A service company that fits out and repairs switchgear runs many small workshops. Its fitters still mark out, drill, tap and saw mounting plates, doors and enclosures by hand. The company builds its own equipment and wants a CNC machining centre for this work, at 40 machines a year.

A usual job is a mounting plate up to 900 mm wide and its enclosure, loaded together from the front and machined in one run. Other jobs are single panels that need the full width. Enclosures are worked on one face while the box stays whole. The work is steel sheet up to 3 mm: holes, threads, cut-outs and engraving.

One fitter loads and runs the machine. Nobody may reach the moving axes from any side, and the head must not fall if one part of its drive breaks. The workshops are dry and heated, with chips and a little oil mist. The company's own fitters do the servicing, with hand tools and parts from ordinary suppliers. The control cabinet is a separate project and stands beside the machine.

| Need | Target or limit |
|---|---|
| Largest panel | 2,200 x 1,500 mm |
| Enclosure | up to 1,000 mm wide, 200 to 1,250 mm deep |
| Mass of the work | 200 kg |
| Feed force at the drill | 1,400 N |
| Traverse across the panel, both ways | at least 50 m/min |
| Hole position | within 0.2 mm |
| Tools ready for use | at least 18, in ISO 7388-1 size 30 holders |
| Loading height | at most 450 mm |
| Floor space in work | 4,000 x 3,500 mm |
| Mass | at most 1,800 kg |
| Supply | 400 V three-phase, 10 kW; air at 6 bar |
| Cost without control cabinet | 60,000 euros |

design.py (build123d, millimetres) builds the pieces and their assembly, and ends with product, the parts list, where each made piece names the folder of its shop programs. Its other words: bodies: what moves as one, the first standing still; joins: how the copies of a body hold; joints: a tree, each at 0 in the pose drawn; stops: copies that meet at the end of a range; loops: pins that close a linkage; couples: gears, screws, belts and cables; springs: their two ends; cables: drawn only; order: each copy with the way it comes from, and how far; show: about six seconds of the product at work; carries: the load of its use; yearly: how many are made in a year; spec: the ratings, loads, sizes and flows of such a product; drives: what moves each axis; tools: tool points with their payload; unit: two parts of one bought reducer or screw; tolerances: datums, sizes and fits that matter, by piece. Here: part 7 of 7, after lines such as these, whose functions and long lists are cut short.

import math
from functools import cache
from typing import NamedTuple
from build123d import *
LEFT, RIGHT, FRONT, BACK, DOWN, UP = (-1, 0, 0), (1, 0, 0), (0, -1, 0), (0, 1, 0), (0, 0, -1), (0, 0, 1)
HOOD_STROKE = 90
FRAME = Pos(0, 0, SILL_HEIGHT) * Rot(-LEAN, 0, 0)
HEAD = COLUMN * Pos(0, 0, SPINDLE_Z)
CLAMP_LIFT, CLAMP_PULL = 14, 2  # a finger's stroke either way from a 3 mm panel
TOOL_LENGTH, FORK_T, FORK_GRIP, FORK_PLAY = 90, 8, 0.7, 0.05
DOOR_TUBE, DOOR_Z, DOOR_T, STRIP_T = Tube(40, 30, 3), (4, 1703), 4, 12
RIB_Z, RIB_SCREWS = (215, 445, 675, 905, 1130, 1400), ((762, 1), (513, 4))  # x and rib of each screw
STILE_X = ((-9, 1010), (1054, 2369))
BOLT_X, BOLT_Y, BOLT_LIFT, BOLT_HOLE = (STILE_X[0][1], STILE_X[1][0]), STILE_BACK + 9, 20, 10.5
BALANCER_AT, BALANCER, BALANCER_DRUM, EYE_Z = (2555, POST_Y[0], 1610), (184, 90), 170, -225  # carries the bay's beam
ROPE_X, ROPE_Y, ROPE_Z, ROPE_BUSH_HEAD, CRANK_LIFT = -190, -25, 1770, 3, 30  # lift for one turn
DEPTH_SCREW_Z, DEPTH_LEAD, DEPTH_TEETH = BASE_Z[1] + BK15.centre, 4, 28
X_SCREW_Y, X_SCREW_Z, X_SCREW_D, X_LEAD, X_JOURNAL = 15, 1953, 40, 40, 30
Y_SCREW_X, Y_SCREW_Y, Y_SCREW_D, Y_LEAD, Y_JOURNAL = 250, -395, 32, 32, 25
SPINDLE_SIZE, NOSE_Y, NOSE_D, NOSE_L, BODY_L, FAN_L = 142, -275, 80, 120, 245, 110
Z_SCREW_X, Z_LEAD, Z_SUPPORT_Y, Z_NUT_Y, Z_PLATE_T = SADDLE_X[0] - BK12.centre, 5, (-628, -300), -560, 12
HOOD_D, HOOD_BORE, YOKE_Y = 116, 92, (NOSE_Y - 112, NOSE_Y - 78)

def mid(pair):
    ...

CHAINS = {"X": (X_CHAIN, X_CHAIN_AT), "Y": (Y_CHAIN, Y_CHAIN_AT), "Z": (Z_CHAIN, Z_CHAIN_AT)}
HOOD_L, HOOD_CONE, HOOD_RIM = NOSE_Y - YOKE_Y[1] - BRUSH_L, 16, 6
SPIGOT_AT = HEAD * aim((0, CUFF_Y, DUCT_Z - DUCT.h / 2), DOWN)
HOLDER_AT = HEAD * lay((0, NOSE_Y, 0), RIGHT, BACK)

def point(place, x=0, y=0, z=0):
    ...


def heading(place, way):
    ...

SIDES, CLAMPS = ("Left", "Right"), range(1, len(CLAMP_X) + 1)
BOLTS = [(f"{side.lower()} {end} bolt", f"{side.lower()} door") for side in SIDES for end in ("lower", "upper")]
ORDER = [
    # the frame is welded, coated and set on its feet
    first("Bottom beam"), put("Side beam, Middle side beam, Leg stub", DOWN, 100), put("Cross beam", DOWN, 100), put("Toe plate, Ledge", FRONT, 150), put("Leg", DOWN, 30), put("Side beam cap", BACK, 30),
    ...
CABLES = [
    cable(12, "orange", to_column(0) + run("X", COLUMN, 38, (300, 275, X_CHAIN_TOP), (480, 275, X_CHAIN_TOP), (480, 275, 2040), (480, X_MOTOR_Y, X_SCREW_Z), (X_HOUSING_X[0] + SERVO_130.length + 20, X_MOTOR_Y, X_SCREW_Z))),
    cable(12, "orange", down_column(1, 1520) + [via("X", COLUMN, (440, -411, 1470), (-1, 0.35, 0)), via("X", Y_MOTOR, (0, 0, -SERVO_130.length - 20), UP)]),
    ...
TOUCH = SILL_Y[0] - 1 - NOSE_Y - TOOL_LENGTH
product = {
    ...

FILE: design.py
    "couples": [
        {"follows": "X nut", "drive": "X", "ratio": 360 / X_LEAD, "between": ["X ball nut-1", "X ball screw-1"], "unit": True},
        {"follows": "X rotor", "drive": "X nut", "between": ["X motor pulley-1", "X nut pulley-1"], "belt": "X belt-1"},
        {"follows": "Y screw", "drive": "Y", "ratio": -360 / Y_LEAD, "between": ["Y ball screw-1", "Y ball nut-1"], "unit": True},
        {"follows": "Y rotor", "drive": "Y screw", "between": ["Y pulley-2", "Y pulley-1"], "belt": "Y belt-1"},
        {"follows": "Z screw", "drive": "Z", "ratio": -360 / Z_LEAD, "between": ["Z ball screw-1", "Z ball nut-1"], "unit": True},
        {"follows": "depth screw 1", "drive": "depth", "ratio": -360 / DEPTH_LEAD, "between": ["Depth lead screw-1", "Depth nut-1"], "unit": True},
        {"follows": "depth screw 2", "drive": "depth screw 1", "between": ["Depth pulley-2", "Depth pulley-1"], "belt": "Depth belt-1"},
        {"follows": "depth idler", "drive": "depth screw 1", "between": ["Idler roller-1", "Depth pulley-1"], "belt": "Depth belt-1", "crossed": True},
        {"follows": "balancer", "drive": "bay beam", "ratio": -360 / (math.pi * BALANCER_DRUM), "cable": True},
        *[{"follows": bolt, "drive": door.replace("door", "lock"), "ratio": BOLT_LIFT / 90, "cable": True} for bolt, door in BOLTS],
        {"follows": "panel beam", "drive": "crank", "ratio": CRANK_LIFT / 360, "cable": True},
        *[{"follows": f"{axis} chain", "drive": axis, "ratio": 0.5, "cable": True} for axis in CHAINS],
    ],
    "drives": [
        {"joint": "X", "by": ["X motor case-1", "X motor rotor-1"], "rated": 1800, "peak": 5400, "speed": 1000},
        {"joint": "Y", "by": ["Y motor case-1", "Y motor rotor-1"], "rated": 1130, "peak": 3300, "speed": 1000, "brake": True},
        {"joint": "Z", "by": ["Z motor case-1", "Z motor rotor-1"], "rated": 1400, "peak": 4200, "speed": 200},
        {"joint": "spindle", "by": ["Spindle case-1", "Spindle shaft-1"], "rated": 4.4, "peak": 6, "speed": 108000},
        {"joint": "hood", "by": ["Hood cylinder-1", "Hood piston-1"], "rated": 200, "peak": 240, "speed": 200},
        {"joint": "depth", "by": ["Depth motor case-1", "Depth motor rotor-1"], "rated": 1800, "peak": 3600, "speed": 33},
        *[{"joint": f"clamp {i}", "by": [f"Swing cylinder-{i}", f"Swing cylinder piston-{i}"], "rated": 170, "peak": 245, "speed": 50} for i in CLAMPS],
        *[{"joint": f"swing {i}", "by": [f"Swing cylinder piston-{i}", f"Swing cylinder rod-{i}"], "rated": 0.4, "peak": 0.6, "speed": 180} for i in CLAMPS],
    ],
    "tools": [{"on": "Working tool-1", "at": point(HOLDER_AT, 0, 0, TOOL_LENGTH), "payload_kg": 2}],
    "cables": CABLES,
    "order": ORDER,
    "tolerances": {"together": [["X nut housing", "Upper carriage plate"], ["Back pad", "Upper carriage plate"], ["Back pad", "Lower carriage plate"]]},
    "carries": [{"on": ["Middle table sheet-1", "Table sheet-2"], "newtons": 2000}],
    "show": [
        {"move": {"X": -1990, "Y": -950, "depth": 250, "spindle": 720}, "seconds": 2},
        {"move": {"Z": TOUCH, "spindle": 1440}, "seconds": 0.9},
        {"move": {"hood": HOOD_STROKE, "X": -1850, "depth": 0, "spindle": 2160}, "seconds": 0.7},
        {"move": {"Z": 0, "hood": 0, "swing 5": -90, "swing 6": -90, "spindle": 2880}, "seconds": 0.9},
        {"move": {"X": -800, "Y": -1290, "clamp 5": CLAMP_LIFT, "clamp 6": CLAMP_LIFT, "spindle": 3600}, "seconds": 1.1},
        {"move": {"Z": TOUCH, "spindle": 4320}, "seconds": 0.9},
        {"move": {"Z": 0, "spindle": 5040}, "seconds": 0.9},
    ],
    "spec": {"grams": 1600000, "volts": 400, "watts": 10000,
             "loads": [{"on": "Left door plate-1", "newtons": 1400, "way": heading(FRAME, BACK), "at": point(FRAME, mid(STILE_X[0]), STRIP_T, mid(RIB_Z[2:4]))}],
             "flows": [{"of": "air", "in": point(HEAD, 0, NOSE_Y - 7, -(HOOD_BORE + HOOD_RIM) / 2), "out": point(SPIGOT_AT, 0, 0, 150)}]},
}
